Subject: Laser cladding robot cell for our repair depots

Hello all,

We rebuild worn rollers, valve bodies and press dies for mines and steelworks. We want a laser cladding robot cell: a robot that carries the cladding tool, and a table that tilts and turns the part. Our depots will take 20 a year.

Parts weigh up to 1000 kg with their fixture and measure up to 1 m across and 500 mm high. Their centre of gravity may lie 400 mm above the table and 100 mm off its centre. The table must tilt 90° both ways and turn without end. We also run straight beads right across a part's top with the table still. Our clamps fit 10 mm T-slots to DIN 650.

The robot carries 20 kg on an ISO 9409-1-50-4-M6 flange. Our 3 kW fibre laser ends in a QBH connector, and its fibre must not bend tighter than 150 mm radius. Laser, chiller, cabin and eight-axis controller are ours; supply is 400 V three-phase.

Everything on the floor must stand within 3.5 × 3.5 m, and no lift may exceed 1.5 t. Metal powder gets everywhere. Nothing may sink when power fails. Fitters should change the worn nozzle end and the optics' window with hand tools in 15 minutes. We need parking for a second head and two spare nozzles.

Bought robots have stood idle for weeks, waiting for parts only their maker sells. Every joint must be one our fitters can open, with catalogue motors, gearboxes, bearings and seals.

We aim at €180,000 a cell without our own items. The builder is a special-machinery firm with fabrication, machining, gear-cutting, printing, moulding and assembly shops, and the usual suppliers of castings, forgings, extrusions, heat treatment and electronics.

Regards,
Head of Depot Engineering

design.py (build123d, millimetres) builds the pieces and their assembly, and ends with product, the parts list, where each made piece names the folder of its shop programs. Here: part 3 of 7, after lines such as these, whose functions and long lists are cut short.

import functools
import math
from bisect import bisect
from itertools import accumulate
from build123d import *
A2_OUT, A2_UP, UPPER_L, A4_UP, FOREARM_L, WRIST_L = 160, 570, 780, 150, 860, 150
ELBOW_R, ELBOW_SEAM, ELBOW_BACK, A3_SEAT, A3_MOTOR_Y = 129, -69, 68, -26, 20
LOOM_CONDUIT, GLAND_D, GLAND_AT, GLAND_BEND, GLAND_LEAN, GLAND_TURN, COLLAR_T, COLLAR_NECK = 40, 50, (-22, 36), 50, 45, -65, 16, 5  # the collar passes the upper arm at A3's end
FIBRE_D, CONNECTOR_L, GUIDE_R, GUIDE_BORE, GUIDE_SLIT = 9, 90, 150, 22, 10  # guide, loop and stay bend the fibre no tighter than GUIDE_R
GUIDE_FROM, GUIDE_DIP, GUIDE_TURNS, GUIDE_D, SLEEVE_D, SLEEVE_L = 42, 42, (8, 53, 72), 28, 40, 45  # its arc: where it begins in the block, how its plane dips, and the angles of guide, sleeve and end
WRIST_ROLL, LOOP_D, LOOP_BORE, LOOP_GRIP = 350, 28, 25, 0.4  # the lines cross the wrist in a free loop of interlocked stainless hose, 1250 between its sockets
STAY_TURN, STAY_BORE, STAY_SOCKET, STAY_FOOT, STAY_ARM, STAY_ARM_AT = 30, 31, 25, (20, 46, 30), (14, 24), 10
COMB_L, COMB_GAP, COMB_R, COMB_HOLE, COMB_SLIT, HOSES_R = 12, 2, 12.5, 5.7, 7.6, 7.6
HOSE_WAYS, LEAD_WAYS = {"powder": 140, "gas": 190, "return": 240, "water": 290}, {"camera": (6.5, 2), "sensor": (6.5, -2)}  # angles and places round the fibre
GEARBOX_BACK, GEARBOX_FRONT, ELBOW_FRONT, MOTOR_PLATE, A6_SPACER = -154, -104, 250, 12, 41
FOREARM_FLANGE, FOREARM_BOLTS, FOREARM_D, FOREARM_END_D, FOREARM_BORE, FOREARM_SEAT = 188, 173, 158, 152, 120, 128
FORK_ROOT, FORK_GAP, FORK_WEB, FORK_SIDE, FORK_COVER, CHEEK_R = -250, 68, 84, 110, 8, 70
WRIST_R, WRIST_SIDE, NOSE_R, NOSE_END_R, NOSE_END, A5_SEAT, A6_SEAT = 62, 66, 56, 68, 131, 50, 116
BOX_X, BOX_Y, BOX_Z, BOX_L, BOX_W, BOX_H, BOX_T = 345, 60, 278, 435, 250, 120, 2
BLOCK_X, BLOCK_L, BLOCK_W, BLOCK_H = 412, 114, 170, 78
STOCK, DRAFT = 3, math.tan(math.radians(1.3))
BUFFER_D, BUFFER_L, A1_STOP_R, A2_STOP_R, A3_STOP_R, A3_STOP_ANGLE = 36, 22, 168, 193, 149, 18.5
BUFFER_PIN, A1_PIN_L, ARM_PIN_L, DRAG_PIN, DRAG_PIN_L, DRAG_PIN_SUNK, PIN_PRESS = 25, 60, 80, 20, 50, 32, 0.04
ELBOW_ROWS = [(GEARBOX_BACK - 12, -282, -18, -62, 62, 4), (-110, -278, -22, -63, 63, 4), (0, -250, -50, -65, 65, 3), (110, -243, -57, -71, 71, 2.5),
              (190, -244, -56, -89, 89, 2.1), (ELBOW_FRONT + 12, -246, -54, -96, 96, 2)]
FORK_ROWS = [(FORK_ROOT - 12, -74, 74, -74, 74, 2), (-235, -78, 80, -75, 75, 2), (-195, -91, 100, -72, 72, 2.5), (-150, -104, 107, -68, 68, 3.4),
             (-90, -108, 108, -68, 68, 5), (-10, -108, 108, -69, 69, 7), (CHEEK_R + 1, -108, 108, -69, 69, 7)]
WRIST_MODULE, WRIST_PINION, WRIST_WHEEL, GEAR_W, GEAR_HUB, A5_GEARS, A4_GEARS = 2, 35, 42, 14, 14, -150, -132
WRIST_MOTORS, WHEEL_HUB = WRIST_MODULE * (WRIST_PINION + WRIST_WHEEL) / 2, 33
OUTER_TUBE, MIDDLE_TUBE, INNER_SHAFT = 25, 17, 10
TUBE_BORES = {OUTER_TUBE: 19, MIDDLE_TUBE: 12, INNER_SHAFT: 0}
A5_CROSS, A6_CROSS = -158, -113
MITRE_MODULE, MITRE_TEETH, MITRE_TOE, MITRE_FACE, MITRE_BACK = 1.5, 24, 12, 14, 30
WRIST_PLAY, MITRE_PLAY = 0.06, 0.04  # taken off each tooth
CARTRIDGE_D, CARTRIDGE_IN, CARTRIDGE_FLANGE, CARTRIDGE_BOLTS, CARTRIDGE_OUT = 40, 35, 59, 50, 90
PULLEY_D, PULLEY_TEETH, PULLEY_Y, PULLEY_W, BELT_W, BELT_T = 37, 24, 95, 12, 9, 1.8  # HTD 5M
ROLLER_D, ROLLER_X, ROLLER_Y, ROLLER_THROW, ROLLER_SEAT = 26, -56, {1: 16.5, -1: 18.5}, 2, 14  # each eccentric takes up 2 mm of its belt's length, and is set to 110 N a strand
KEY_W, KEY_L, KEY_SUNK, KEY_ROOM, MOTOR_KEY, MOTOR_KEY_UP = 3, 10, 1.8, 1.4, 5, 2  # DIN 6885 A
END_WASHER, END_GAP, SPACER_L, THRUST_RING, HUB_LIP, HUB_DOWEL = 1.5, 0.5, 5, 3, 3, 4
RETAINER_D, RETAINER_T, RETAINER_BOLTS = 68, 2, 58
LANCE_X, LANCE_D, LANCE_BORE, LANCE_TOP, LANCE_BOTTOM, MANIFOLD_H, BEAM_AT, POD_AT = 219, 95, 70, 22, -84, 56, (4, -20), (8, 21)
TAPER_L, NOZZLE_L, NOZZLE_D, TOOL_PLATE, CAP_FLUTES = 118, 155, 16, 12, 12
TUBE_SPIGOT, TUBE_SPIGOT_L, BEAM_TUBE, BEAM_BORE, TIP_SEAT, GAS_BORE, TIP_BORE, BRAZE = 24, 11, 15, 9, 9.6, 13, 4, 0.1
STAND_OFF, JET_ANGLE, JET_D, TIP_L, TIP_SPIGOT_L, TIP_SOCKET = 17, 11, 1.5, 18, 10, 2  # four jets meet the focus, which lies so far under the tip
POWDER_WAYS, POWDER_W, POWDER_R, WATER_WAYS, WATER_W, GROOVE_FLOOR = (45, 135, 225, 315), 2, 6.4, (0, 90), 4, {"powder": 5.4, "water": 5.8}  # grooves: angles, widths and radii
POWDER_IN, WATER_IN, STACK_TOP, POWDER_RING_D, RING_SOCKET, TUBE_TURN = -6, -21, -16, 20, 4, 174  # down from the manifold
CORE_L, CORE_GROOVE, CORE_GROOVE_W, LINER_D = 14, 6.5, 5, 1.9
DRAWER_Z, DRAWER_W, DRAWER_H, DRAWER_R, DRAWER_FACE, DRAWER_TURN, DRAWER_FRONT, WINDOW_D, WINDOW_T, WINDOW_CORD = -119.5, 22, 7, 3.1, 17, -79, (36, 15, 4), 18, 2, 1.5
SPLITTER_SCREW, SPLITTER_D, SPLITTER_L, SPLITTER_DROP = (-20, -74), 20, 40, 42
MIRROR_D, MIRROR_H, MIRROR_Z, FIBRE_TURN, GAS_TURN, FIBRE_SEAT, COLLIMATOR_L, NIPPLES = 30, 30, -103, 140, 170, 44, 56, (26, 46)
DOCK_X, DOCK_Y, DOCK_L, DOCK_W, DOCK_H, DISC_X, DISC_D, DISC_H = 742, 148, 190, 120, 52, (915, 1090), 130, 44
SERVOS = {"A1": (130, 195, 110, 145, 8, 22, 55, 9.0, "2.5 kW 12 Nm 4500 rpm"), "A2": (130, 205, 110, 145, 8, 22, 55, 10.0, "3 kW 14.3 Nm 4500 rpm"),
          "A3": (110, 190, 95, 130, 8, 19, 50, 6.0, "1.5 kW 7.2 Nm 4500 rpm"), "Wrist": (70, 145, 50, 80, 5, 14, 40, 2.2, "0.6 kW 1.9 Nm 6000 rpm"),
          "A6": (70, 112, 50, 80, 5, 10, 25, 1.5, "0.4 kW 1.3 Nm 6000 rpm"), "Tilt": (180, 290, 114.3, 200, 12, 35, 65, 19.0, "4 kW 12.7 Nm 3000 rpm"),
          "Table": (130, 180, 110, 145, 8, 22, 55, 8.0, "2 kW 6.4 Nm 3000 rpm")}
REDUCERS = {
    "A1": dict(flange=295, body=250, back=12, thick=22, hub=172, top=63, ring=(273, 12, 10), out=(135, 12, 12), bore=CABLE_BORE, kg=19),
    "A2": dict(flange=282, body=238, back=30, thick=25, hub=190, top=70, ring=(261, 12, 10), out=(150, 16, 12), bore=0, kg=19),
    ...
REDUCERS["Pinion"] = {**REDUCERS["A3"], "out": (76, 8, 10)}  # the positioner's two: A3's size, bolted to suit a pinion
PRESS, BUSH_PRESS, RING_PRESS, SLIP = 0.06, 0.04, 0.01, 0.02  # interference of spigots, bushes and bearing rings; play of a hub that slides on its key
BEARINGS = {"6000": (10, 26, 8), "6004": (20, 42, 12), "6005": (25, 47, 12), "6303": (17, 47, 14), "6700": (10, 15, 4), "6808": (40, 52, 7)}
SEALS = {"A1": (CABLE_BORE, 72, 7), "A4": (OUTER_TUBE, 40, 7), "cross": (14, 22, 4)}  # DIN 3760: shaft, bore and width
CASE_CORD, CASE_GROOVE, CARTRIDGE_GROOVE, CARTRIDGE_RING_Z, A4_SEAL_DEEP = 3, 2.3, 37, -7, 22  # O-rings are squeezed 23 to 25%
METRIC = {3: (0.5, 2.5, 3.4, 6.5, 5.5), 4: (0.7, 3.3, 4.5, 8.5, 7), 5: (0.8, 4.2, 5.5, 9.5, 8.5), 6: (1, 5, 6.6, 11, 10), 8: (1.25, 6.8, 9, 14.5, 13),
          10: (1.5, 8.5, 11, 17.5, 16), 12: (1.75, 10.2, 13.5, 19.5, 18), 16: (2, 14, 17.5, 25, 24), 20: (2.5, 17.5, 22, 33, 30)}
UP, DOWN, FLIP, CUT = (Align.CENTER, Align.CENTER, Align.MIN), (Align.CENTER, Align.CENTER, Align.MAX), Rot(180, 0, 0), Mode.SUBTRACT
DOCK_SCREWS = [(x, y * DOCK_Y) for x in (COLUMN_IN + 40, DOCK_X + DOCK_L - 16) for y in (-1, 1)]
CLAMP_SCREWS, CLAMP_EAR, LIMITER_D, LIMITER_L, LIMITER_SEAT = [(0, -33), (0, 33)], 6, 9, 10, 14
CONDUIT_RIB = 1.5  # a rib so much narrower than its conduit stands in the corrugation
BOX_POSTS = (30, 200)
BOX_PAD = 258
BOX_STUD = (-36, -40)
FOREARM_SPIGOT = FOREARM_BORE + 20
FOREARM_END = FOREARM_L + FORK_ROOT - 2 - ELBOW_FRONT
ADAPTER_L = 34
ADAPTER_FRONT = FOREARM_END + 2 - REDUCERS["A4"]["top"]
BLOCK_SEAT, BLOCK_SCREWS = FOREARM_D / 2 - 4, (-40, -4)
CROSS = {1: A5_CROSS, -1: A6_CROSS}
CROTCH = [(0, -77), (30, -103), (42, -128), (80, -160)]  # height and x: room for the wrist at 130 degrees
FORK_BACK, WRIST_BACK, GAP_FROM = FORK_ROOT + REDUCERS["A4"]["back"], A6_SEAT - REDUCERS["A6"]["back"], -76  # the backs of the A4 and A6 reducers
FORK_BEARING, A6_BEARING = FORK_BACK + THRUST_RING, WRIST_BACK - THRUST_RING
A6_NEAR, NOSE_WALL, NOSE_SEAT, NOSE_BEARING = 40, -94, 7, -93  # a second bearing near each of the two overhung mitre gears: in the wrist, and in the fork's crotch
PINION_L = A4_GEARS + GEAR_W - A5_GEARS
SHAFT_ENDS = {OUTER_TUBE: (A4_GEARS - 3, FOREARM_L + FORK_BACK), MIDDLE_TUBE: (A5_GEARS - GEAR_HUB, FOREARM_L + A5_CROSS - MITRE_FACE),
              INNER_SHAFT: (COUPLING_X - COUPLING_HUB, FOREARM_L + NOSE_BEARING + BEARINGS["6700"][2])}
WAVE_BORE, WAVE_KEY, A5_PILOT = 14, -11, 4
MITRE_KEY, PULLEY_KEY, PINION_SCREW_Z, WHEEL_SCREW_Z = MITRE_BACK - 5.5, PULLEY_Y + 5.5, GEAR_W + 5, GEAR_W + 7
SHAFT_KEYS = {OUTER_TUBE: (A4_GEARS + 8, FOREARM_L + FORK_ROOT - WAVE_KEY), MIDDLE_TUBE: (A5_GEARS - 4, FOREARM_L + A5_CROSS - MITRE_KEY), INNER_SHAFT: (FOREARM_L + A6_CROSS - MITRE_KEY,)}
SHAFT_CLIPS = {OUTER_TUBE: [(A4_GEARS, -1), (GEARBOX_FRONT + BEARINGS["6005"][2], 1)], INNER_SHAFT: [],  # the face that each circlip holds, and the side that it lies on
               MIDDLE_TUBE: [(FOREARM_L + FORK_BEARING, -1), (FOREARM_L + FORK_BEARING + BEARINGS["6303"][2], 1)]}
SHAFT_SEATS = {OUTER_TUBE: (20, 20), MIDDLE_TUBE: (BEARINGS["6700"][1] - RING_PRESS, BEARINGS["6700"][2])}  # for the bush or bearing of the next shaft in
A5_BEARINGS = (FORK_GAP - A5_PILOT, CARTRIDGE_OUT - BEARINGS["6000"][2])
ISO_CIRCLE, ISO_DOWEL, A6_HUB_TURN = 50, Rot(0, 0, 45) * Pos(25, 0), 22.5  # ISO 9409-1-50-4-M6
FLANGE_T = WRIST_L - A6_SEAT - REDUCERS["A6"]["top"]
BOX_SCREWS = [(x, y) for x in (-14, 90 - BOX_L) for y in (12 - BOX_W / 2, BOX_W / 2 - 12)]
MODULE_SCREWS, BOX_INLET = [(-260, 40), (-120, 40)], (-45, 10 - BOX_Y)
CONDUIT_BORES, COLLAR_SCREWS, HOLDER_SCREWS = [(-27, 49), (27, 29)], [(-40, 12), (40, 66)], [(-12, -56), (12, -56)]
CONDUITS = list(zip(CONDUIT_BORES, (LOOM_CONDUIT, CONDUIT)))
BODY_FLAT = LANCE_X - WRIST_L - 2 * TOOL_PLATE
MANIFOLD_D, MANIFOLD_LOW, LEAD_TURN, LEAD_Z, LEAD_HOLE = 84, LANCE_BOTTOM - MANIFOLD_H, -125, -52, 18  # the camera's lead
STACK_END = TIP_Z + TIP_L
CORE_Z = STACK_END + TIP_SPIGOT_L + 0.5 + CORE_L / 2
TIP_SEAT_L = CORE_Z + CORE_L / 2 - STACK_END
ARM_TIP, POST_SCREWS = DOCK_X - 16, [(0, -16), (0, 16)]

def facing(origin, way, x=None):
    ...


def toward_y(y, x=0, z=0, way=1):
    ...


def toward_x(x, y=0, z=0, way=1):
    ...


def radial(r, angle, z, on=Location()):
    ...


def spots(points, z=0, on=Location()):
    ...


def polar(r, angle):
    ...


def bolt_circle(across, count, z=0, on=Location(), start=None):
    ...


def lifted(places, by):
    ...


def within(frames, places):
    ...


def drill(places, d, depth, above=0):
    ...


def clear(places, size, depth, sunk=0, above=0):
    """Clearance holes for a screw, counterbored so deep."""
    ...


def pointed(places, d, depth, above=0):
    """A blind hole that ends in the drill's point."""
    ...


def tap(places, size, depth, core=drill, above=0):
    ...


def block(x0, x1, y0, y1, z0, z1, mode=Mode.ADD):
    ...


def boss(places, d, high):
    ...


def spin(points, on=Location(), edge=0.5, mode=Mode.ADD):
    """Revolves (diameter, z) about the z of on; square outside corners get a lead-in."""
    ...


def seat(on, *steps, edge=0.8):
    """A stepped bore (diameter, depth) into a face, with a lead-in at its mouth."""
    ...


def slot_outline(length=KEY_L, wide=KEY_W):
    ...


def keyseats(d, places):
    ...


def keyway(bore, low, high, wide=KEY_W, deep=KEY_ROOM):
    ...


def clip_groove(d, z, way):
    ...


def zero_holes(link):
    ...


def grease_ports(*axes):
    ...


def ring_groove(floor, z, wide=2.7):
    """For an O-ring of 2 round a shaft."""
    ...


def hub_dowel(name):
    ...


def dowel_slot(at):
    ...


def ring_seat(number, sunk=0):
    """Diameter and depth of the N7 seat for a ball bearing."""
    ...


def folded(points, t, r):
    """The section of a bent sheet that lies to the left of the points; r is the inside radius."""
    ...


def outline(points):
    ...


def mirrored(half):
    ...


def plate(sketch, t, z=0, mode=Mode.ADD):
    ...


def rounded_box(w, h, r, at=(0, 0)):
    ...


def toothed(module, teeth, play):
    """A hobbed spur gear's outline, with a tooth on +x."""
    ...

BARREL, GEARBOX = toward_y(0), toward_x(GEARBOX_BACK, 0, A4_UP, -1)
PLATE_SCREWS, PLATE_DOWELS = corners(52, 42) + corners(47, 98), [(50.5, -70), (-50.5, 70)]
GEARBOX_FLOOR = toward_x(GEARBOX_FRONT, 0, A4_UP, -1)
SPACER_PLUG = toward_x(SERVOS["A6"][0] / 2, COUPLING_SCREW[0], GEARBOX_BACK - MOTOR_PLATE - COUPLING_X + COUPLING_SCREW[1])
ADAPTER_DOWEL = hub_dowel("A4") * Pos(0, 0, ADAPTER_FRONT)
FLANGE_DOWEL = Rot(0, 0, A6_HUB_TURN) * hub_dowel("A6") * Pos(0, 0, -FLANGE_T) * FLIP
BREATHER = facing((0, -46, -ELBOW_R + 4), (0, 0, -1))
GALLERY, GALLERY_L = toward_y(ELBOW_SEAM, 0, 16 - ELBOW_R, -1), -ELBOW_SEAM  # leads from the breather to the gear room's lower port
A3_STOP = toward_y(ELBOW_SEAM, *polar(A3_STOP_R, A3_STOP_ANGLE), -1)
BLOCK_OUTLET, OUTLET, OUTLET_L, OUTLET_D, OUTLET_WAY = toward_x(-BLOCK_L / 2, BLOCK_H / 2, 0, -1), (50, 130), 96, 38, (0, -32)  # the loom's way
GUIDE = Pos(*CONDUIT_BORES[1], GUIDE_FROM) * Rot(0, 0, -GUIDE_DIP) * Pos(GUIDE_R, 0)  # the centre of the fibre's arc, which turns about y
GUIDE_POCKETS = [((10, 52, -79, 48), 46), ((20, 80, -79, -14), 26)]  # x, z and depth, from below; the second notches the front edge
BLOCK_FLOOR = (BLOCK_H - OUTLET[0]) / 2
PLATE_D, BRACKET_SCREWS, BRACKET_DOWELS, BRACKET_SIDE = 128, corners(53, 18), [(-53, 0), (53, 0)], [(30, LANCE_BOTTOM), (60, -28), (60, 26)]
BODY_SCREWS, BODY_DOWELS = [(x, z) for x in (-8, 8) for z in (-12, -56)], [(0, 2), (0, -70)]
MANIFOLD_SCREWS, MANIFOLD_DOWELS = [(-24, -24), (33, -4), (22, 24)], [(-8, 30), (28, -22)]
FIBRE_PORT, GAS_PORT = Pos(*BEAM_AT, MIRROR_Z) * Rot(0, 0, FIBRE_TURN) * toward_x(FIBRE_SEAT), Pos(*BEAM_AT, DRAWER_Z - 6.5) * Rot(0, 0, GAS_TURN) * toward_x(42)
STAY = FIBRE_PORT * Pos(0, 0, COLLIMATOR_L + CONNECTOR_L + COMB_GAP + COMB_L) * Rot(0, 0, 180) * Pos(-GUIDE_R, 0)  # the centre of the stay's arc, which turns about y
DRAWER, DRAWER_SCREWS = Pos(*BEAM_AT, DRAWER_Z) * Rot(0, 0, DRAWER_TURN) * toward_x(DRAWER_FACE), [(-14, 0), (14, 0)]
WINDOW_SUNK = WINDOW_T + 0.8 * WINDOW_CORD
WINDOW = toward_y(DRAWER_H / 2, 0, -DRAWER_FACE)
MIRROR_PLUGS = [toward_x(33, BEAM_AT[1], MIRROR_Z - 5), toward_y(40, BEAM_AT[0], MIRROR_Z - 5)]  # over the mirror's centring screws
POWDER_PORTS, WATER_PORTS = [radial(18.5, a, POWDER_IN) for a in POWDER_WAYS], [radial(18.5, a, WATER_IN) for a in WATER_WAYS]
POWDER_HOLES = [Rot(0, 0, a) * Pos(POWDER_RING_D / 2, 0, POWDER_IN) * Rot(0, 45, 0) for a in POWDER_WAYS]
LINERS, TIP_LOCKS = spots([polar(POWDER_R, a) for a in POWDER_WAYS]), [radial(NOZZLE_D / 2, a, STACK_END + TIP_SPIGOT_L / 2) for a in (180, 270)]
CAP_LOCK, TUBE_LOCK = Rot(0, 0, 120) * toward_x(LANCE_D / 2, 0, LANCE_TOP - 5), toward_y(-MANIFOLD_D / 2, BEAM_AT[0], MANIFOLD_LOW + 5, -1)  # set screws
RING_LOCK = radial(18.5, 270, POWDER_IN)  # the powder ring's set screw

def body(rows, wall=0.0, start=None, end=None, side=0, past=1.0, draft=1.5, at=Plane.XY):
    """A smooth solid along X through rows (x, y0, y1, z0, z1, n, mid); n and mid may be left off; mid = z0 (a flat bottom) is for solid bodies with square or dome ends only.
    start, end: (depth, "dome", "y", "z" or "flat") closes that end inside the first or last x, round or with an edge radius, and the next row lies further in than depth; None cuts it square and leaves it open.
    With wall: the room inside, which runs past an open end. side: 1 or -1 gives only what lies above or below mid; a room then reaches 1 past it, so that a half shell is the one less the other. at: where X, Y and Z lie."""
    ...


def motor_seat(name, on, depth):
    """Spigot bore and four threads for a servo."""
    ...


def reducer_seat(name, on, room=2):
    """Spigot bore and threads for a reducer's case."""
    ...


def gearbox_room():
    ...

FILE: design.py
@functools.cache
def elbow_outside():
    unit, lean = REDUCERS["A3"], lambda y: 2 * (ELBOW_R - abs(y) * DRAFT)
    with BuildPart() as p:
        add(body(ELBOW_ROWS, at=Plane((0, 0, 0), (1, 0, 0), (0, 1, 0))))
        for side in (1, -1):  # stock, with draft from the parting
            plate(outline([(GEARBOX_BACK - 4, 0), (GEARBOX_BACK - 1.5, side * 100), (-200, side * 100), (-200, 0)]), 400, mode=CUT)
            plate(outline([(ELBOW_FRONT + 4, 0), (ELBOW_FRONT + 1.5, side * 110), (300, side * 110), (300, 0)]), 400, mode=CUT)
        spin([(0, ELBOW_SEAM - STOCK), (lean(ELBOW_SEAM - STOCK), ELBOW_SEAM - STOCK), (lean(0), 0), (lean(ELBOW_BACK - 5), ELBOW_BACK - 5), (lean(ELBOW_BACK) - 10, ELBOW_BACK), (0, ELBOW_BACK)], BARREL, 0)
        spin([(0, ELBOW_SEAM), (BUFFER_D + 16, ELBOW_SEAM), (BUFFER_D + 12, STOCK), (0, STOCK)], A3_STOP, 0)
        spin([(0, 0), (BUFFER_D + 14, 0), (BUFFER_D + 10, ELBOW_SEAM + 2), (0, ELBOW_SEAM + 2)], toward_y(0, *polar(ELBOW_R + 2, A3_STOP_ANGLE)), 0)  # a web from that boss to the barrel
        for x in BOX_POSTS:
            spin([(0, 228), (60, 228), (44, BOX_PAD + 6), (0, BOX_PAD + 6)], Pos(x, 0), 0)
        for side in (1, -1):
            extrude(Plane.YZ.offset(0) * outline([(0, BOX_PAD + 3), (side * 40, BOX_PAD + 2), (side * 40, 300), (0, 300)]), ELBOW_FRONT - 10, dir=(1, 0, 0), mode=CUT)
        spin([(0, ELBOW_SEAM - 10), (unit["flange"] + 1, ELBOW_SEAM - 10), (unit["flange"] - 2, A3_SEAT - STOCK), (unit["body"] - 5, A3_SEAT - STOCK), (unit["body"] - 7, A3_SEAT + unit["back"] - 1), (88, A3_SEAT + unit["back"] - 1), (87, 0), (0, 0)], BARREL, 0, CUT)
        spin([(0, 0), (87, 0), (89, A3_MOTOR_Y + STOCK), (190, A3_MOTOR_Y + STOCK), (200, A3_MOTOR_Y + 8), (206, ELBOW_BACK + 20), (0, ELBOW_BACK + 20)], BARREL, 0, CUT)
    return p.part


@functools.cache
def elbow_core(prints=60):
    with BuildPart() as p:
        extrude(GEARBOX_FLOOR * Pos(0, 0, 2) * gearbox_room(), GEARBOX_FRONT - 2 - GEARBOX_BACK + prints)
        spin([(0, GEARBOX_FRONT - 3), (34, GEARBOX_FRONT - 3), (34, GEARBOX_FRONT + 28), (0, GEARBOX_FRONT + 28)], toward_x(0, 0, A4_UP), 0)
        for x, z, w, h in ((GEARBOX_FRONT + 27, 188, 98, 128), (0, 180, 100, 104), (110, 166, 112, 124), (190, 152, 140, 146), (ELBOW_FRONT - 20, 150, 124, 124)):
            with BuildSketch(Plane.YZ.offset(x)):
                with Locations((0, z)):
                    RectangleRounded(w, h, min(w, h) * (0.36 if x < 50 else 0.47))
        loft()
        spin([(0, ELBOW_FRONT - 21), (FOREARM_BORE - 6, ELBOW_FRONT - 21), (FOREARM_BORE - 6, ELBOW_FRONT + prints), (0, ELBOW_FRONT + prints)], toward_x(0, 0, A4_UP), 0)
    return p.part


@functools.cache
def elbow_casting():
    with BuildPart() as p:
        add(elbow_outside())
        add(elbow_core(), mode=CUT)
    return p.part


def make_elbow():
    front = toward_x(ELBOW_FRONT, 0, A4_UP)
    with BuildPart() as p:
        add(elbow_casting())
        block(-200, GEARBOX_BACK, -120, 120, 0, 300, CUT)
        block(ELBOW_FRONT, 300, -120, 120, 0, 300, CUT)
        block(0, ELBOW_FRONT - 10, -40, 40, BOX_PAD, 300, CUT)
        drill([toward_y(ELBOW_SEAM - 10, way=-1)], 2 * ELBOW_R + 4, 10)
        drill([toward_y(ELBOW_SEAM, way=-1)], REDUCERS["A3"]["flange"] + 5, A3_SEAT - ELBOW_SEAM)
        reducer_seat("A3", toward_y(A3_SEAT, way=-1))
        drill([toward_y(A3_MOTOR_Y + 10)], 176, 10)
        motor_seat("A3", toward_y(A3_MOTOR_Y), 22)
        drill([GEARBOX_FLOOR], RETAINER_D + 2, 0, above=3)
        seat(GEARBOX_FLOOR, ring_seat("6005"))
        tap(bolt_circle(RETAINER_BOLTS, 3, 0, GEARBOX_FLOOR), 4, 10)
        tap(spots(PLATE_SCREWS, 0, GEARBOX), 5, 12)
        pointed(spots(PLATE_DOWELS, 0, GEARBOX), 5, 7)
        seat(front, (FOREARM_SPIGOT, 6))
        tap(bolt_circle(FOREARM_BOLTS, 8, 0, front), 8, 16)
        tap([Pos(x, 0, BOX_PAD) for x in BOX_POSTS], 10, 18)
        drill([BREATHER], 24.5, 0, above=6)
        tap([BREATHER], 8, 11)
        drill([BREATHER], METRIC[8][1], 14)
        drill([A3_STOP], BUFFER_D + 16, 0, above=6)
        pointed([A3_STOP], BUFFER_PIN, ARM_PIN_L - BUFFER_L + 1)
        grease_ports("A3")
        drill([GALLERY], 6, 15)
        drill([GALLERY], METRIC[6][1], GALLERY_L)
        drill([GEARBOX_FLOOR], SEALS["A4"][1], A4_SEAL_DEEP)
        zero_holes("elbow")
    return p.part


def make_motor_plate():
    _, _, spigot, circle, size = SERVOS["Wrist"][:5]
    with BuildPart() as p:
        plate(rounded_box(122, 256, 50), MOTOR_PLATE)
        for y in (-WRIST_MOTORS, 0, WRIST_MOTORS):
            drill([Pos(0, y, MOTOR_PLATE)], spigot + 0.05, MOTOR_PLATE)
            drill(bolt_circle(circle, 4, MOTOR_PLATE, Pos(0, y)), size, MOTOR_PLATE)
        clear(spots(PLATE_SCREWS, MOTOR_PLATE), 5, MOTOR_PLATE)
        drill(spots(PLATE_DOWELS, MOTOR_PLATE), 5, MOTOR_PLATE)
    return p.part


def make_motor_spacer():
    square, _, spigot, circle, size = SERVOS["A6"][:5]
    with BuildPart() as p:
        plate(rounded_box(square, square, 5), A6_SPACER)
        boss([Pos(0, 0, -3)], spigot, 3)
        drill([Pos(0, 0, A6_SPACER)], spigot + 0.05, 5)
        drill([Pos(0, 0, A6_SPACER)], 40, A6_SPACER + 3)
        clear(bolt_circle(circle, 4, A6_SPACER), size, A6_SPACER)
        drill([SPACER_PLUG], 8, 20)  # way for the key, and for the gears' grease
    return p.part


def adapter_screws(r):
    return [Rot(0, 0, 90 * k) * toward_x(r, 0, ADAPTER_FRONT - ADAPTER_L / 2) for k in range(4)]


def forearm_blank():
    back = ADAPTER_FRONT - ADAPTER_L
    with BuildPart() as p:
        spin([(FOREARM_BORE + 8, -5), (FOREARM_SPIGOT - 0.12, -5), (FOREARM_SPIGOT - 0.12, 0), (FOREARM_FLANGE, 0), (FOREARM_FLANGE, 16), (FOREARM_D, 16), (FOREARM_D, 230), (FOREARM_END_D, FOREARM_END),
              (140, FOREARM_END), (140, ADAPTER_FRONT + 1), (FOREARM_SEAT + 4, ADAPTER_FRONT + 1), (FOREARM_SEAT + 4, back), (FOREARM_BORE + 8, back)])
    return p.part


def make_forearm():
    """Drawn along z; its y is the elbow's z."""
    with BuildPart() as p:
        add(forearm_blank())
        clear(bolt_circle(FOREARM_BOLTS, 8, 16), 8, 16)
        block(-50, 50, BLOCK_SEAT, 100, BLOCK_X - ELBOW_FRONT - BLOCK_L / 2 - 2, BLOCK_X - ELBOW_FRONT + BLOCK_L / 2 + 2, CUT)
        drill([toward_y(BLOCK_SEAT, 0, BLOCK_X - ELBOW_FRONT + x) for x in BLOCK_SCREWS], 8, 14)
        clear(adapter_screws(FOREARM_END_D / 2 - 3), 8, 10, above=6)
        zero_holes("forearm")
    return p.part


def make_wrist_adapter():
    circle, count, size = REDUCERS["A4"]["out"]
    back, lip, hub = ADAPTER_FRONT - ADAPTER_L, ADAPTER_FRONT + HUB_LIP, REDUCERS["A4"]["hub"] + SLIP
    with BuildPart() as p:
        spin([(50, back), (FOREARM_SEAT + 3.95, back), (FOREARM_SEAT + 3.95, ADAPTER_FRONT), (hub + 8, ADAPTER_FRONT), (hub + 8, lip), (hub, lip), (hub, ADAPTER_FRONT), (50, ADAPTER_FRONT)])
        dowel_slot(ADAPTER_DOWEL)
        clear(bolt_circle(circle, count, 0, Pos(0, 0, back) * FLIP), size, ADAPTER_L, 20)
        tap(adapter_screws(FOREARM_SEAT / 2 + 2), 8, 16)
    return p.part


def belt_pocket(side, wall=0):
    """Round both pulleys of that cheek, in the plane of its side; wall moves the outline outward."""
    small, large, x = CARTRIDGE_FLANGE / 2 + 1.5 + wall, 42 + 2 * wall, CROSS[side]
    lean = math.degrees(math.asin((large - small) / -x))
    (ax, ay), (bx, by) = polar(small, 90 + lean), polar(large, 90 + lean)
    return Face(Wire([Edge.make_three_point_arc((x + ax, ay), (x - small, 0), (x + ax, -ay)), Edge.make_line((x + ax, -ay), (bx, -by)),
                      Edge.make_three_point_arc((bx, -by), (large, 0), (bx, by)), Edge.make_line((bx, by), (x + ax, ay))]))


def cover_bolts(side):
    return [(54, 0)] + [(x, y * way) for x, y in ((0, 52), (CROSS[side] + 35, 40)) for way in (1, -1)]


@functools.cache
def fork_outside():
    with BuildPart() as p:
        add(body(FORK_ROWS))
        for side in (1, -1):
            extrude(toward_y(side * (FORK_GAP + 2), way=side) * belt_pocket(side, 12), FORK_SIDE - FORK_GAP + 4, dir=(0, side, 0))
            extrude(Plane.YZ * outline([(side * (FORK_SIDE + 3.5), 0), (side * (FORK_SIDE + 1.5), 80), (side * 150, 80), (side * 150, -80), (side * (FORK_SIDE + 1.5), -80)]), 300, both=True, mode=CUT)
            extrude(Plane.XZ * outline([(FORK_ROOT - 4, 0), (FORK_ROOT - 1.5, side * 90), (-300, side * 90), (-300, 0)]), 150, both=True, mode=CUT)
        with BuildSketch(Plane.XZ):  # round ends of the cheeks
            Rectangle(100, 200, align=(Align.MIN, Align.CENTER))
            Circle(CHEEK_R, mode=CUT)
        extrude(amount=150, both=True, mode=CUT)
        for z, x in [(-z, x) for z, x in CROTCH[:0:-1]] + CROTCH:
            with BuildSketch(Plane.XY.offset(z)):
                with Locations((x + 150, 0)):
                    RectangleRounded(300, 2 * (FORK_GAP - STOCK - 0.5 + abs(z) * DRAFT), 26)
        loft(ruled=True, mode=CUT)
    return p.part


def fork_core(prints=50):
    with BuildPart() as p:
        with BuildSketch(Plane.XZ):
            Polygon((-203, -48), (-165, -48), (-132, -29), (-103, -19), (NOSE_WALL, -9), (NOSE_WALL, 9), (-103, 19), (-132, 29), (-165, 48), (-203, 48), align=None)
        extrude(amount=FORK_WEB - 20, both=True)
        add(body(FORK_ROWS, 11), mode=Mode.INTERSECT)
        spin([(0, FORK_ROOT - prints), (REDUCERS["A4"]["body"] - 7, FORK_ROOT - prints), (REDUCERS["A4"]["body"] - 7, FORK_ROOT + 22), (34, FORK_ROOT + 22), (34, -200), (0, -200)], toward_x(0), 0)
    return p.part


@functools.cache
def fork_casting():
    with BuildPart() as p:
        add(fork_outside())
        add(fork_core(), mode=CUT)
    return p.part


def cartridge_places():
    return [toward_y(FORK_WEB, A5_CROSS), toward_y(-FORK_WEB, A6_CROSS, way=-1), toward_y(-FORK_WEB, way=-1)]


def roller_place(side):
    """The screw of that cheek's belt roller."""
    return toward_y(side * FORK_WEB, way=side) * Pos(ROLLER_X - ROLLER_THROW, ROLLER_Y[side])


def make_fork():
    root = toward_x(FORK_ROOT, way=-1)
    with BuildPart() as p:
        add(fork_casting())
        block(-300, FORK_ROOT, -150, 150, -100, 100, CUT)
        plate(rounded_box(300, 2 * FORK_GAP, 11, (GAP_FROM + 150, 0)), 200, -100, CUT)
        reducer_seat("A4", root)
        seat(toward_x(FORK_BACK + 2, way=-1), ring_seat("6303", THRUST_RING - 2), (39, 25))
        pointed([toward_x(NOSE_WALL, way=-1)], ring_seat("6700")[0], NOSE_SEAT)
        for side in (1, -1):
            block(-300, 100, *sorted((side * FORK_SIDE, side * 150)), -100, 100, CUT)
            extrude(toward_y(side * FORK_WEB, way=side) * belt_pocket(side), 40, dir=(0, side, 0), mode=CUT)
            tap(spots(cover_bolts(side), 0, toward_y(side * FORK_SIDE, way=side)), 4, 9)
            tap([roller_place(side)], 5, 12)
        for at in cartridge_places():
            seat(at, (CARTRIDGE_D, FORK_WEB - MITRE_TOE + 2))
            tap(bolt_circle(CARTRIDGE_BOLTS, 4, 0, at), 4, 9)
        seat(toward_y(FORK_WEB), (CARTRIDGE_D, FORK_WEB - FORK_GAP))
        drill([toward_y(FORK_WEB) * hub_dowel("A5")], HUB_DOWEL, FORK_WEB - FORK_GAP)
        clear(bolt_circle(*REDUCERS["A5"]["out"][:2], 0, toward_y(FORK_WEB)), 5, FORK_WEB - FORK_GAP)
        zero_holes("fork")
    return p.part


def fork_cover(side):
    with BuildPart() as p:
        plate(belt_pocket(side, 12), FORK_COVER)
        clear(spots(cover_bolts(side), FORK_COVER), 4, FORK_COVER, 4)
        drill(spots([(0, 0), (CROSS[side], 0)], 0, FLIP), 20, 4)  # room for the pulleys' screws
    return p.part


def make_a5_cover():
    return fork_cover(1)


def make_a6_cover():
    return fork_cover(-1)


@functools.cache
def wrist_casting():
    with BuildPart() as p:
        spin([(0, -WRIST_SIDE - 4), (2 * WRIST_R, -WRIST_SIDE - 4), (2 * WRIST_R, WRIST_SIDE + 4), (0, WRIST_SIDE + 4)], BARREL, 0)
        spin([(0, 0), (2 * NOSE_R, 0), (2 * NOSE_R, 88), (2 * NOSE_R + 6, 100), (2 * NOSE_END_R - 4, 114), (2 * NOSE_END_R - 2, NOSE_END + 4), (0, NOSE_END + 4)], toward_x(0), 0)
        roof = lambda face: outline([(face + 3.2, 0), (face + 1.4, 75), (face + 20, 75), (face + 20, -75), (face + 1.4, -75)])  # stock, with draft from the parting
        for turn, face in ((0, NOSE_END), (90, WRIST_SIDE), (-90, WRIST_SIDE)):
            extrude(Rot(0, 0, turn) * (Plane.XZ * roof(face)), 80, both=True, mode=CUT)
    return p.part


def wrist_core(prints=35):
    with BuildPart() as p:
        spin([(0, -WRIST_SIDE - prints), (40, -WRIST_SIDE - prints), (40, -50), (72, -46), (78, -10), (78, WRIST_SIDE + prints), (0, WRIST_SIDE + prints)], BARREL, 0)
        spin([(0, 0), (34, 0), (34, 93), (63, 93), (63, NOSE_END + prints), (0, NOSE_END + prints)], toward_x(0), 0)
    return p.part


def wrist_cored():
    with BuildPart() as p:
        add(wrist_casting())
        add(wrist_core(), mode=CUT)
    return p.part


def make_wrist_housing():
    with BuildPart() as p:
        add(wrist_cored())
        for side in (1, -1):
            drill([toward_y(side * (WRIST_SIDE + 10), way=side)], 2 * WRIST_R + 4, 10)
        block(NOSE_END, 200, -100, 100, -100, 100, CUT)
        drill([toward_y(WRIST_SIDE)], REDUCERS["A5"]["flange"] + 2, WRIST_SIDE - A5_SEAT)
        reducer_seat("A5", toward_y(A5_SEAT))
        seat(toward_y(-WRIST_SIDE, way=-1), ring_seat("6808"), (46, 24))
        drill([toward_x(NOSE_END)], REDUCERS["A6"]["flange"] + 3, NOSE_END - A6_SEAT)
        reducer_seat("A6", toward_x(A6_SEAT))
        seat(toward_x(WRIST_BACK - 2), (ring_seat("6004")[0], WRIST_BACK - 2 - A6_NEAR), (39, WRIST_BACK - 2 - MITRE_BACK))
        zero_holes("wrist housing")
    return p.part


# Wrist drive

def wrist_gear(teeth, bore, hub, length, screw_z=None, **key):
    """Keyed; a set screw on the key holds it along its shaft."""
    with BuildPart() as p:
        plate(toothed(WRIST_MODULE, teeth, WRIST_PLAY), GEAR_W)
        spin([(0, 0), (hub, 0), (hub, length), (0, length)])
        seat(FLIP, (bore, length), edge=0.5)
        keyway(bore, 0, length, **key)
        if screw_z:
            drill([toward_x(hub / 2, 0, screw_z)], 5, (hub - bore) / 2)
    return p.part


def make_wrist_pinion():
    return wrist_gear(WRIST_PINION, SERVOS["Wrist"][5], 30, PINION_L, PINION_SCREW_Z, wide=MOTOR_KEY, deep=MOTOR_KEY_UP + 0.3)


def make_a4_wheel():
    """Lies between its bearing and a circlip."""
    return wrist_gear(WRIST_WHEEL, OUTER_TUBE, 32, GEARBOX_FRONT - A4_GEARS)


def make_a5_wheel():
    return wrist_gear(WRIST_WHEEL, MIDDLE_TUBE, WHEEL_HUB, GEAR_W + GEAR_HUB, WHEEL_SCREW_Z)

def nested_shaft(d, seated=()):
    """Ground k5 for its bearings. seated: the ends of a tube that carry the next shaft in."""
    start, size, bore = SHAFT_ENDS[d][0], d + RING_PRESS, TUBE_BORES[d]
    length = SHAFT_ENDS[d][1] - start
    with BuildPart() as p:
        spin([(bore, 0), (size - 0.6, 0), (size, 0.3), (size, length - 0.3), (size - 0.6, length), (bore, length)], edge=0)
        for end in seated:
            drill([Pos(0, 0, length) if end else FLIP], *SHAFT_SEATS[d])
        for x, way in SHAFT_CLIPS[d]:
            clip_groove(d, x - start, way)
        keyseats(d, [x - start for x in SHAFT_KEYS[d]])
    return p.part


def make_a4_shaft():
    return nested_shaft(OUTER_TUBE, (0,))


def make_a5_shaft():
    return nested_shaft(MIDDLE_TUBE, (0, 1))


def make_a6_shaft():
    return nested_shaft(INNER_SHAFT)


def make_bearing_retainer():
    with BuildPart() as p:
        plate(Face(Wire.make_circle(RETAINER_D / 2), [Wire.make_circle(20.5)]), RETAINER_T)
        clear(bolt_circle(RETAINER_BOLTS, 3, RETAINER_T), 4, RETAINER_T)
    return p.part


def thrust_ring(number):
    """Faced to fit: the back of a reducer clamps a bearing's outer ring through it, and so takes the mitre gear's thrust."""
    outside = BEARINGS[number][1]
    return sleeve(outside - 7, outside - 0.1, THRUST_RING, edge=0.3)


def make_a5_thrust_ring():
    return thrust_ring("6303")


def make_a6_thrust_ring():
    return thrust_ring("6004")


def cartridge_blank(inner, flange):
    """Holds a shaft in two bearings and a lip seal, the inner of them so far from the forearm's axis; its flange lies on z = 0."""
    low, high, (outside, wide) = inner - FORK_WEB, CARTRIDGE_OUT - FORK_WEB, ring_seat("6000")
    spin([(outside, low), (CARTRIDGE_D - SLIP, low), (CARTRIDGE_D - SLIP, 0), (flange, 0), (flange, high), (outside, high), (outside, high - wide), (SEALS["cross"][1], high - wide), (SEALS["cross"][1], low + wide), (outside, low + wide)])
    ring_groove(CARTRIDGE_GROOVE, CARTRIDGE_RING_Z)


def make_cartridge():
    with BuildPart() as p:
        cartridge_blank(CARTRIDGE_IN, CARTRIDGE_FLANGE)
        clear(bolt_circle(CARTRIDGE_BOLTS, 4, CARTRIDGE_OUT - FORK_WEB), 4, CARTRIDGE_OUT - FORK_WEB)
    return p.part


def make_a5_cartridge():
    """Takes the belt's pull off the wave generator, and centres the reducer's hub on the fork."""
    circle, count, size = REDUCERS["A5"]["out"]
    with BuildPart() as p:
        cartridge_blank(A5_BEARINGS[0], circle + 11)
        clear(bolt_circle(circle, count, CARTRIDGE_OUT - FORK_WEB), size, CARTRIDGE_OUT - FORK_WEB)
    return p.part


def make_cross_shaft():
    """A screw in each end clamps hub, spacer and bearing against the collar."""
    wide, journal = BEARINGS["6000"][2], BEARINGS["6000"][0] + RING_PRESS
    low, a, b, high = MITRE_FACE + END_GAP, CARTRIDGE_IN + wide, CARTRIDGE_OUT - wide, PULLEY_Y + PULLEY_W - END_GAP
    with BuildPart() as p:
        spin([(0, low), (journal, low), (journal, a), (SEALS["cross"][0], a), (SEALS["cross"][0], b), (journal, b), (journal, high), (0, high)], edge=0.4)
        keyseats(10, (MITRE_KEY, PULLEY_KEY))
        tap([Pos(0, 0, low) * FLIP, Pos(0, 0, high)], 4, 10)
    return p.part


def make_a5_input():
    low, high, journal = A5_SEAT - 20, PULLEY_Y + PULLEY_W - END_GAP, BEARINGS["6000"][0] + RING_PRESS
    with BuildPart() as p:
        spin([(0, low), (WAVE_BORE - SLIP, low), (WAVE_BORE - SLIP, A5_BEARINGS[0]), (journal, A5_BEARINGS[0]), (journal, high), (0, high)], edge=0.4)
        keyseats(WAVE_BORE, [A5_SEAT + WAVE_KEY])
        keyseats(10, [PULLEY_KEY])
        tap([Pos(0, 0, high)], 4, 10)
    return p.part


def make_a6_input():
    (bore, _, wide), low = BEARINGS["6004"], MITRE_FACE + END_GAP
    with BuildPart() as p:
        spin([(0, low), (10 + RING_PRESS, low), (10 + RING_PRESS, MITRE_BACK), (bore + RING_PRESS, MITRE_BACK), (bore + RING_PRESS, A6_NEAR + wide),
              (24, A6_NEAR + wide), (24, A6_BEARING - wide), (bore + RING_PRESS, A6_BEARING - wide), (bore + RING_PRESS, WRIST_BACK + 0.5),
              (WAVE_BORE - SLIP, WRIST_BACK + 0.5), (WAVE_BORE - SLIP, A6_SEAT + 12), (0, A6_SEAT + 12)], edge=0.4)
        clip_groove(bore, A6_BEARING, 1)
        clip_groove(bore, A6_NEAR, -1)
        keyseats(10, [MITRE_KEY])
        keyseats(WAVE_BORE, [A6_SEAT + WAVE_KEY])
        tap([Pos(0, 0, low) * FLIP], 4, 10)
    return p.part


def make_tool_flange():
    """ISO 9409-1-50-4-M6."""
    (circle, count, size), hub = REDUCERS["A6"]["out"], REDUCERS["A6"]["hub"] + SLIP
    with BuildPart() as p:
        spin([(0, -FLANGE_T), (hub, -FLANGE_T), (hub, -FLANGE_T - HUB_LIP), (63, -FLANGE_T - HUB_LIP), (63, 0), (31.5, 0), (31.5, -6), (0, -6)])
        dowel_slot(FLANGE_DOWEL)
        drill(bolt_circle(ISO_CIRCLE, 4, start=0), 6, FLANGE_T)
        drill([ISO_DOWEL], 6, 8)
        clear(bolt_circle(circle, count, on=Rot(0, 0, A6_HUB_TURN)), size, FLANGE_T, 6)
        zero_holes("tool flange")
    return p.part


# Dress pack

def box_outline():
    return [(0, -BOX_W / 2), (70 - BOX_L, -BOX_W / 2), (-BOX_L, 60 - BOX_W / 2), (-BOX_L, BOX_W / 2 - 75), (70 - BOX_L, BOX_W / 2), (0, BOX_W / 2)]


def make_box_floor():
    with BuildPart() as p:
        plate(outline(box_outline()), 5)
        clear([Pos(x - BOX_X, -BOX_Y, 5) for x in BOX_POSTS], 10, 5)
        drill(spots(MODULE_SCREWS + BOX_SCREWS, 5), 5, 5)
        drill(spots([BOX_INLET], 5), 41, 5)
    return p.part


def make_box_wall():
    """One half of the wall round the box; the other half is its own piece."""
    a = box_outline()
    with BuildPart() as p:
        plate(folded([(-BOX_L, 0), a[2], a[1], (-BOX_T, a[0][1])], BOX_T, 3), BOX_H - 5 - BOX_T)
    return p.part


def make_box_wall_right():
    a = box_outline()
    with BuildPart() as p:
        plate(folded([(-BOX_T, a[5][1]), a[4], a[3], (-BOX_L, 0)], BOX_T, 3), BOX_H - 5 - BOX_T)
    return p.part


def make_box_front():
    with BuildPart() as p:
        plate(rounded_box(BOX_W, BOX_H - 5 - BOX_T, 1), BOX_T)
        clear(spots([BOX_STUD], BOX_T), 6, BOX_T)
    return p.part


def make_box_lid():
    with BuildPart() as p:
        plate(outline(box_outline()), BOX_T)
        clear(spots(BOX_SCREWS, BOX_T), 5, BOX_T)
    return p.part


def make_box_post():
    with BuildPart() as p:
        spin([(11, 0), (36, 0), (36, BOX_Z - BOX_PAD), (11, BOX_Z - BOX_PAD)])
    return p.part


def guide_pockets():
    return [(Plane.XZ * rounded_box(x1 - x0, z1 - z0, 9, ((x0 + x1) / 2, (z0 + z1) / 2)), deep) for (x0, x1, z0, z1), deep in GUIDE_POCKETS]


def make_conduit_block():
    """Drawn along z, from the arm's left to its right; it stands on y = 0."""
    with BuildPart() as p:
        plate(rounded_box(BLOCK_L, BLOCK_H, 14, (0, BLOCK_H / 2)), BLOCK_W, -BLOCK_W / 2)
        for at, d in CONDUITS:
            drill(spots([at], BLOCK_W / 2), d + 1, 40)
        for pocket, deep in guide_pockets():
            extrude(pocket, deep, dir=(0, 1, 0), mode=CUT)
        extrude(BLOCK_OUTLET * rounded_box(*OUTLET, 12), -OUTLET_L, mode=CUT)
        tap(spots(COLLAR_SCREWS, BLOCK_W / 2), 5, 12)
        tap(spots(HOLDER_SCREWS, 0, Pos(0, 0, -BLOCK_W / 2) * FLIP), 6, 14)
        clear([toward_y(BLOCK_H, x) for x in BLOCK_SCREWS], 8, BLOCK_H, BLOCK_H - BLOCK_FLOOR)
    return p.part


def make_conduit_collar():
    with BuildPart() as p:
        plate(rounded_box(BLOCK_L - 4, BLOCK_H - 4, 12, (0, BLOCK_H / 2)), COLLAR_NECK)
        plate(rounded_box(BLOCK_L + 8, BLOCK_H + 8, 18, (0, BLOCK_H / 2)), COLLAR_T - COLLAR_NECK, COLLAR_NECK)
        for at, d in CONDUITS:
            drill(spots([at], COLLAR_T), d - CONDUIT_RIB, COLLAR_T)
            drill(spots([at], COLLAR_T), d + 1, COLLAR_T - 2)
        clear(spots(COLLAR_SCREWS, COLLAR_T), 5, COLLAR_T, 5)
    return p.part


def on_the_guide(angle):
    """In the block's frame: z along the fibre, x toward the outside of its bend."""
    return GUIDE * Rot(0, -angle, 0) * Pos(-GUIDE_R, 0) * Rot(0, 180, 0)


def slit(wide):
    return outline([(0, -wide / 2), (30, -wide / 2), (30, wide / 2), (0, wide / 2)])


def loop_socket(floor, deep):
    """A slit socket for an end of the loop's hose; a cable tie draws it shut."""
    bore = LOOP_D - LOOP_GRIP
    spin([(0, 0), (bore, 0), (bore, deep - 3), (bore + 2, deep), (0, deep)], floor, 0, CUT)
    extrude(floor * slit(GUIDE_SLIT), deep, mode=CUT)


def make_hose_holder():
    """In the block's frame. Turns fibre and hoses toward the wrist; they are laid in through a slit on the outside of the bend, and slide in it. Its sleeve holds the loop."""
    (start, sleeve_from, end), side = GUIDE_TURNS, Pos(0, 0, -BLOCK_W / 2) * FLIP
    axis, mouth = Axis(GUIDE.position, -Plane(GUIDE).y_dir), on_the_guide(end)
    with BuildPart() as p:
        extrude(side * rounded_box(70, 70, 20, (0, -37)), 12)
        extrude(side * outline([(10, -4), (30, -26), (74, 14), (66, 32)]), 12)
        for d, angle in ((GUIDE_D, start), (SLEEVE_D, sleeve_from)):
            revolve(on_the_guide(angle) * Face(Wire.make_circle(d / 2)), axis, end - angle)
        spin([(0, 0), (SLEEVE_D, 0), (SLEEVE_D, SLEEVE_L - 24), (SLEEVE_D + 8, SLEEVE_L - 24), (SLEEVE_D + 8, SLEEVE_L), (0, SLEEVE_L)], mouth, 0)
        for way in (Face(Wire.make_circle(GUIDE_BORE / 2)), slit(GUIDE_SLIT)):
            revolve(on_the_guide(0) * way, axis, end, mode=CUT)
        loop_socket(mouth, SLEEVE_L)
        drill(spots(HOLDER_SCREWS, LIMITER_L, side), LIMITER_D + 0.4, LIMITER_L)
        drill(spots(HOLDER_SCREWS, LIMITER_L, side), LIMITER_SEAT, 0, above=2)
    return p.part


# Lance. The body's axis is z; the beam runs down at BEAM_AT.

def make_tool_plate():
    with BuildPart() as p:
        spin([(0, -5), (31.48, -5), (31.48, 0), (PLATE_D, 0), (PLATE_D, TOOL_PLATE), (0, TOOL_PLATE)])
        clear(bolt_circle(ISO_CIRCLE, 4, TOOL_PLATE, start=0), 6, TOOL_PLATE, 6.5)
        drill(lifted([ISO_DOWEL], TOOL_PLATE), 6, TOOL_PLATE)
        drill(spots(BRACKET_SCREWS + BRACKET_DOWELS, TOOL_PLATE), 5, TOOL_PLATE)
    return p.part


def bracket_holes():
    """In both slanting edges: the fibre's stay fits either side."""
    low, high = (Vector(*q) for q in BRACKET_SIDE[:2])
    run = (high - low).normalized()
    return [facing((side * q.X, q.Y, TOOL_PLATE / 2), (side * run.Y, -run.X, 0), (0, 0, 1)) for side in (-1, 1) for q in (low + run * 26, low + run * 52)]


def make_lance_bracket():
    with BuildPart() as p:
        plate(outline(mirrored(BRACKET_SIDE)), TOOL_PLATE)
        clear(spots(BRACKET_SCREWS, TOOL_PLATE), 5, TOOL_PLATE)
        clear([at * FLIP for at in spots(BODY_SCREWS)], 6, TOOL_PLATE, 6.5)
        drill(spots(BRACKET_DOWELS + BODY_DOWELS, TOOL_PLATE), 5, TOOL_PLATE)
        tap(bracket_holes(), 6, 11)
        drill(spots([SPLITTER_SCREW], TOOL_PLATE), 5, TOOL_PLATE)
    return p.part


def lance_body_blank():
    with BuildPart() as p:
        spin([(0, LANCE_BOTTOM), (LANCE_D, LANCE_BOTTOM), (LANCE_D, LANCE_TOP), (LANCE_BORE, LANCE_TOP), (LANCE_BORE, LANCE_BOTTOM + 16), (0, LANCE_BOTTOM + 16)])
    return p.part


def make_lance_body():
    """Holds the camera, which looks down the beam's axis through the mirror."""
    with BuildPart() as p:
        add(lance_body_blank())
        block(-60, -BODY_FLAT, -30, 30, LANCE_BOTTOM, LANCE_TOP, CUT)
        drill([toward_x(-BODY_FLAT, y, z, -1) for y, z in BODY_SCREWS], 6, 13)
        drill([toward_x(-BODY_FLAT, y, z, -1) for y, z in BODY_DOWELS], 5, 7)
        drill(spots([BEAM_AT], LANCE_BOTTOM + 16), 20, 16)
        tap([at * FLIP for at in spots(MANIFOLD_SCREWS, LANCE_BOTTOM)], 5, 12.5)
        pointed([at * FLIP for at in spots(MANIFOLD_DOWELS, LANCE_BOTTOM)], HUB_DOWEL, 6)
        drill([Rot(0, 0, LEAD_TURN) * toward_x(LANCE_D / 2, 0, LEAD_Z)], LEAD_HOLE, 15)
        drill([CAP_LOCK], 4, 14)
    return p.part


def lance_cap_blank():
    with BuildPart() as p:
        spin([(LANCE_BORE - 8, -10), (LANCE_BORE - 0.1, -10), (LANCE_BORE - 0.1, 0), (88, 0), (88, 31), (82, 35), (0, 35), (0, 27), (LANCE_BORE - 8, 27)])
    return p.part


def make_lance_cap():
    with BuildPart() as p:
        add(lance_cap_blank())
        drill(bolt_circle(134, CAP_FLUTES, 35), 50, 35)
    return p.part


def make_lance_manifold():
    """The beam comes in from behind, and the mirror turns it down through the window, whose drawer pulls out sideways; argon enters under it."""
    top, under = Pos(*BEAM_AT, LANCE_BOTTOM), Pos(0, 0, MANIFOLD_LOW) * FLIP
    with BuildPart() as p:
        spin([(0, MANIFOLD_LOW), (MANIFOLD_D, MANIFOLD_LOW), (MANIFOLD_D, LANCE_BOTTOM - 9), (LANCE_D + 1, LANCE_BOTTOM - 9), (LANCE_D + 1, LANCE_BOTTOM), (0, LANCE_BOTTOM)])
        drill([top], MIRROR_D, MIRROR_H)
        drill([top], GAS_BORE, MANIFOLD_H)
        extrude(DRAWER * rounded_box(DRAWER_FRONT[0] + 20, DRAWER_FRONT[1] + 1, 1), 8, mode=CUT)
        extrude(DRAWER * rounded_box(DRAWER_W, DRAWER_H, DRAWER_R), -DRAWER_FACE - 12, mode=CUT)
        tap(spots(DRAWER_SCREWS, 0, DRAWER), 3, 7)
        drill([GAS_PORT], 3, 38)
        drill([Pos(*BEAM_AT) * under], TUBE_SPIGOT, TUBE_SPIGOT_L)
        tap([Pos(*POD_AT) * under], 10, 12)
        clear([Pos(x, y) * under for x, y in MANIFOLD_SCREWS], 5, MANIFOLD_H, 6)
        drill(spots(MANIFOLD_DOWELS, LANCE_BOTTOM), HUB_DOWEL, 6)
        drill([TUBE_LOCK], 4, 11)
        for places, face, size, thread, core, depth in (([FIBRE_PORT], 33, 20, 14, 19, 33), (MIRROR_PLUGS[:1], 17, 10, 11, 8.5, 16), (MIRROR_PLUGS[1:], 17, 10, 11, 8.5, 47), ([GAS_PORT], 12, 6, 8, 5, 11)):
            drill(places, size, thread)
            drill(places, core, depth)
            if face:
                drill(places, face, 0, above=22)
    return p.part


def make_window_drawer():  # z out of the manifold, y up; an O-ring presses on the glass, and seals it against the slot's roof
    with BuildPart() as p:
        plate(rounded_box(*DRAWER_FRONT[:2], 3), DRAWER_FRONT[2])
        plate(rounded_box(DRAWER_W - 0.15, DRAWER_H - 0.15, DRAWER_R), DRAWER_FACE + 11.5, -DRAWER_FACE - 11.5)
        drill([WINDOW], WINDOW_D + 0.1, WINDOW_SUNK)
        drill([WINDOW], GAS_BORE, DRAWER_H)
        clear(spots(DRAWER_SCREWS, DRAWER_FRONT[2]), 3, DRAWER_FRONT[2])
    return p.part


def on_the_stay(angle):
    """In the lance's frame: z along the fibre toward its connector, x toward the outside of its bend."""
    return STAY * Rot(0, -angle, 0) * Pos(GUIDE_R, 0) * FLIP


def make_fibre_stay():
    """On the bracket's edge. Its socket takes the loop's pull; its comb grips fibre, hoses and leads ahead of their fittings."""
    holes = within(toward_x(WRIST_L - LANCE_X + TOOL_PLATE), bracket_holes()[2:])
    foot = Location(Plane((holes[0].position + holes[1].position) / 2, Plane(holes[0]).x_dir, Plane(holes[0]).z_dir))
    axis, comb, socket = Axis(STAY.position, -Plane(STAY).y_dir), on_the_stay(0), on_the_stay(STAY_TURN) * FLIP
    wide, long, high = STAY_FOOT
    root = foot * toward_x(-wide / 2, 0, high / 2)
    hand = Location((on_the_stay(STAY_ARM_AT) * Pos(0, COMB_R)).position, root.orientation)
    with BuildPart() as p:
        extrude(root * rounded_box(long, high, 4), wide)
        loft([root * rounded_box(long, high, 4), hand * rounded_box(*STAY_ARM, 4)], ruled=True)
        revolve(comb * Face(Wire.make_circle(SLEEVE_D / 2)), axis, STAY_TURN)
        boss([comb], SLEEVE_D, COMB_L)
        boss([socket], SLEEVE_D, STAY_SOCKET)
        for way, turn in ((Face(Wire.make_circle(STAY_BORE / 2)), STAY_TURN - 2), (Face(Wire.make_circle(LOOP_BORE / 2)), STAY_TURN), (slit(GUIDE_SLIT), STAY_TURN)):
            revolve(comb * way, axis, turn, mode=CUT)
        loop_socket(socket, STAY_SOCKET)
        extrude(comb * Rot(0, 0, 90) * slot_outline(FIBRE_D + 4, FIBRE_D - LOOP_GRIP), COMB_L, mode=CUT)  # the fibre settles in line with its connector
        drill(spots([polar(COMB_R, a) for a in HOSE_WAYS.values()], COMB_L, comb), COMB_HOLE, COMB_L)
        extrude(comb * slit(COMB_SLIT), COMB_L, mode=CUT)
        drill(lifted(holes, LIMITER_L), LIMITER_D + 0.4, LIMITER_L)
        drill(lifted(holes, LIMITER_L), LIMITER_SEAT, 0, above=high)
    return p.part


# Tube, jacket, beam tube and core are brazed into one, which a set screw holds in the manifold; only water touches it. z = 0 is the manifold's underside.
# What the powder wears comes out: the ring at the top, four straight liners, which can be rodded, and the tip.

def make_lance_tube():
    spigot, bore = TUBE_SPIGOT - 0.04, NOZZLE_D + BRAZE
    with BuildPart() as p:
        spin([(POWDER_RING_D, TUBE_SPIGOT_L), (spigot, TUBE_SPIGOT_L), (spigot, 0), (37, 0), (37, -26), (24, -TAPER_L), (bore, -TAPER_L), (bore, STACK_TOP), (POWDER_RING_D, STACK_TOP)], edge=0.3)
        ring_groove(TUBE_SPIGOT - 1, 5, 4.2)  # for the set screw
        drill(POWDER_PORTS, 5, 9)
        drill(WATER_PORTS, 6, 11)
        drill([RING_LOCK], 4, 9)
    return p.part


def make_powder_ring():  # hardened; it turns each of the four streams down into its liner
    with BuildPart() as p:
        spin([(BEAM_BORE, STACK_TOP), (POWDER_RING_D - 0.12, STACK_TOP), (POWDER_RING_D - 0.12, TUBE_SPIGOT_L), (BEAM_BORE, TUBE_SPIGOT_L)], edge=0.3)
        drill(ring_sockets(), POWDER_W, RING_SOCKET + 0.3)
        drill(ring_sockets(), JET_D + 0.1, 7)
        drill(POWDER_HOLES, POWDER_W, 5, above=2)
    return p.part


def ring_sockets():
    return [at * FLIP for at in lifted(LINERS, STACK_TOP)]


def make_powder_liner():
    return sleeve(JET_D, LINER_D, STACK_TOP + RING_SOCKET - STACK_END + TIP_SOCKET)


def lance_grooves():
    """Angle, width, radius of the floor, and both ends."""
    return ([(a, POWDER_W, GROOVE_FLOOR["powder"], STACK_END - 2, STACK_TOP + 2) for a in POWDER_WAYS]
            + [(a, WATER_W, GROOVE_FLOOR["water"], CORE_Z - 1, WATER_IN) for a in WATER_WAYS])


def make_beam_tube():  # the jacket closes its grooves
    with BuildPart() as p:
        add(sleeve(BEAM_BORE, BEAM_TUBE - BRAZE, STACK_TOP - STACK_END, STACK_END))
        drill([Pos(0, 0, STACK_END) * FLIP], TIP_SEAT, TIP_SEAT_L)  # for core and tip
        for angle, wide, floor, low, high in lance_grooves():
            extrude(radial(floor, angle, (low + high) / 2) * slot_outline(high - low + wide, wide), 4, mode=CUT)
        drill([radial(GROOVE_FLOOR["water"], a, CORE_Z) for a in WATER_WAYS], WATER_W - 0.5, 3)
        drill(TIP_LOCKS, 3, 4)
    return p.part


def make_nozzle_core():  # the water crosses in its groove, just above the tip's seat
    d, half = TIP_SEAT - BRAZE, CORE_GROOVE_W / 2
    with BuildPart() as p:
        spin([(TIP_BORE, -CORE_L / 2), (d, -CORE_L / 2), (d, -half), (CORE_GROOVE, -half), (CORE_GROOVE, half), (d, half), (d, CORE_L / 2), (TIP_BORE, CORE_L / 2)], edge=0)
    return p.part


def make_nozzle_jacket():
    with BuildPart() as p:
        add(sleeve(BEAM_TUBE, NOZZLE_D, STACK_TOP - STACK_END, STACK_END))
        drill([radial(NOZZLE_D / 2, a, WATER_IN) for a in WATER_WAYS], WATER_W - 0.5, 2)
        drill(TIP_LOCKS, METRIC[3][2], 2)
    return p.part


def jets(angles, lean, tip):
    """Where jets leave a nozzle's face at z = tip; each points at the focus under it."""
    return [Rot(0, 0, a) * Pos(STAND_OFF * math.tan(math.radians(lean)), 0, tip) * Rot(0, lean, 0) * FLIP for a in angles]


def lance_nozzle_blank():
    spigot, top = TIP_SEAT - 0.05, TIP_L + TIP_SPIGOT_L
    with BuildPart() as p:
        spin([(TIP_BORE, 0), (NOZZLE_D - 4, 0), (NOZZLE_D, 3), (NOZZLE_D, TIP_L), (spigot, TIP_L), (spigot, top - 0.4), (spigot - 0.8, top), (TIP_BORE, top)], edge=0)
        ring_groove(TIP_SEAT - 1, TIP_L + TIP_SPIGOT_L / 2, 3.1)  # for the set screws
    return p.part


def make_lance_nozzle():
    """The copper tip, on its face. It plugs into the beam tube, and the liners' ends clock it; two set screws free it."""
    with BuildPart() as p:
        add(lance_nozzle_blank())
        drill(lifted(LINERS, TIP_L), POWDER_W, TIP_SOCKET)
        drill(jets(POWDER_WAYS, JET_ANGLE, 0), JET_D, TIP_L - 1, above=1)
    return p.part


# Docks and parked heads

def make_dock():
    with BuildPart() as p:
        line = [(-DOCK_W / 2, DOCK_H), (-DOCK_W / 2, 0), (DOCK_W / 2, 0), (DOCK_W / 2, DOCK_H)]
        extrude(Plane.YZ * folded(line, 4, 4), DOCK_L, dir=(1, 0, 0))
        clear(spots([(x - DOCK_X, 0) for x, y in DOCK_SCREWS if y > 0], 4), 8, 4)
    return p.part


def make_nozzle_magazine():
    with BuildPart() as p:
        spin([(11, 0), (DISC_D, 0), (DISC_D, DISC_H - 12), (18, DISC_H - 12), (18, DISC_H - 23), (11, DISC_H - 23)], edge=1)
        drill(bolt_circle(88, 8, DISC_H - 12), 22, DISC_H - 12)
    return p.part

def make_dock_arm():
    with BuildPart() as p:
        plate(rounded_box(DISC_X[1] + 40 - ARM_TIP, 70, 20, ((DISC_X[1] + 40 + ARM_TIP) / 2, 0)), 12)
        clear(spots([(x, 0) for x in DISC_X], 12), 10, 12)
        drill(spots(POST_SCREWS, 12, Pos(ARM_TIP + 17, 0)), METRIC[5][2], 12)
    return p.part
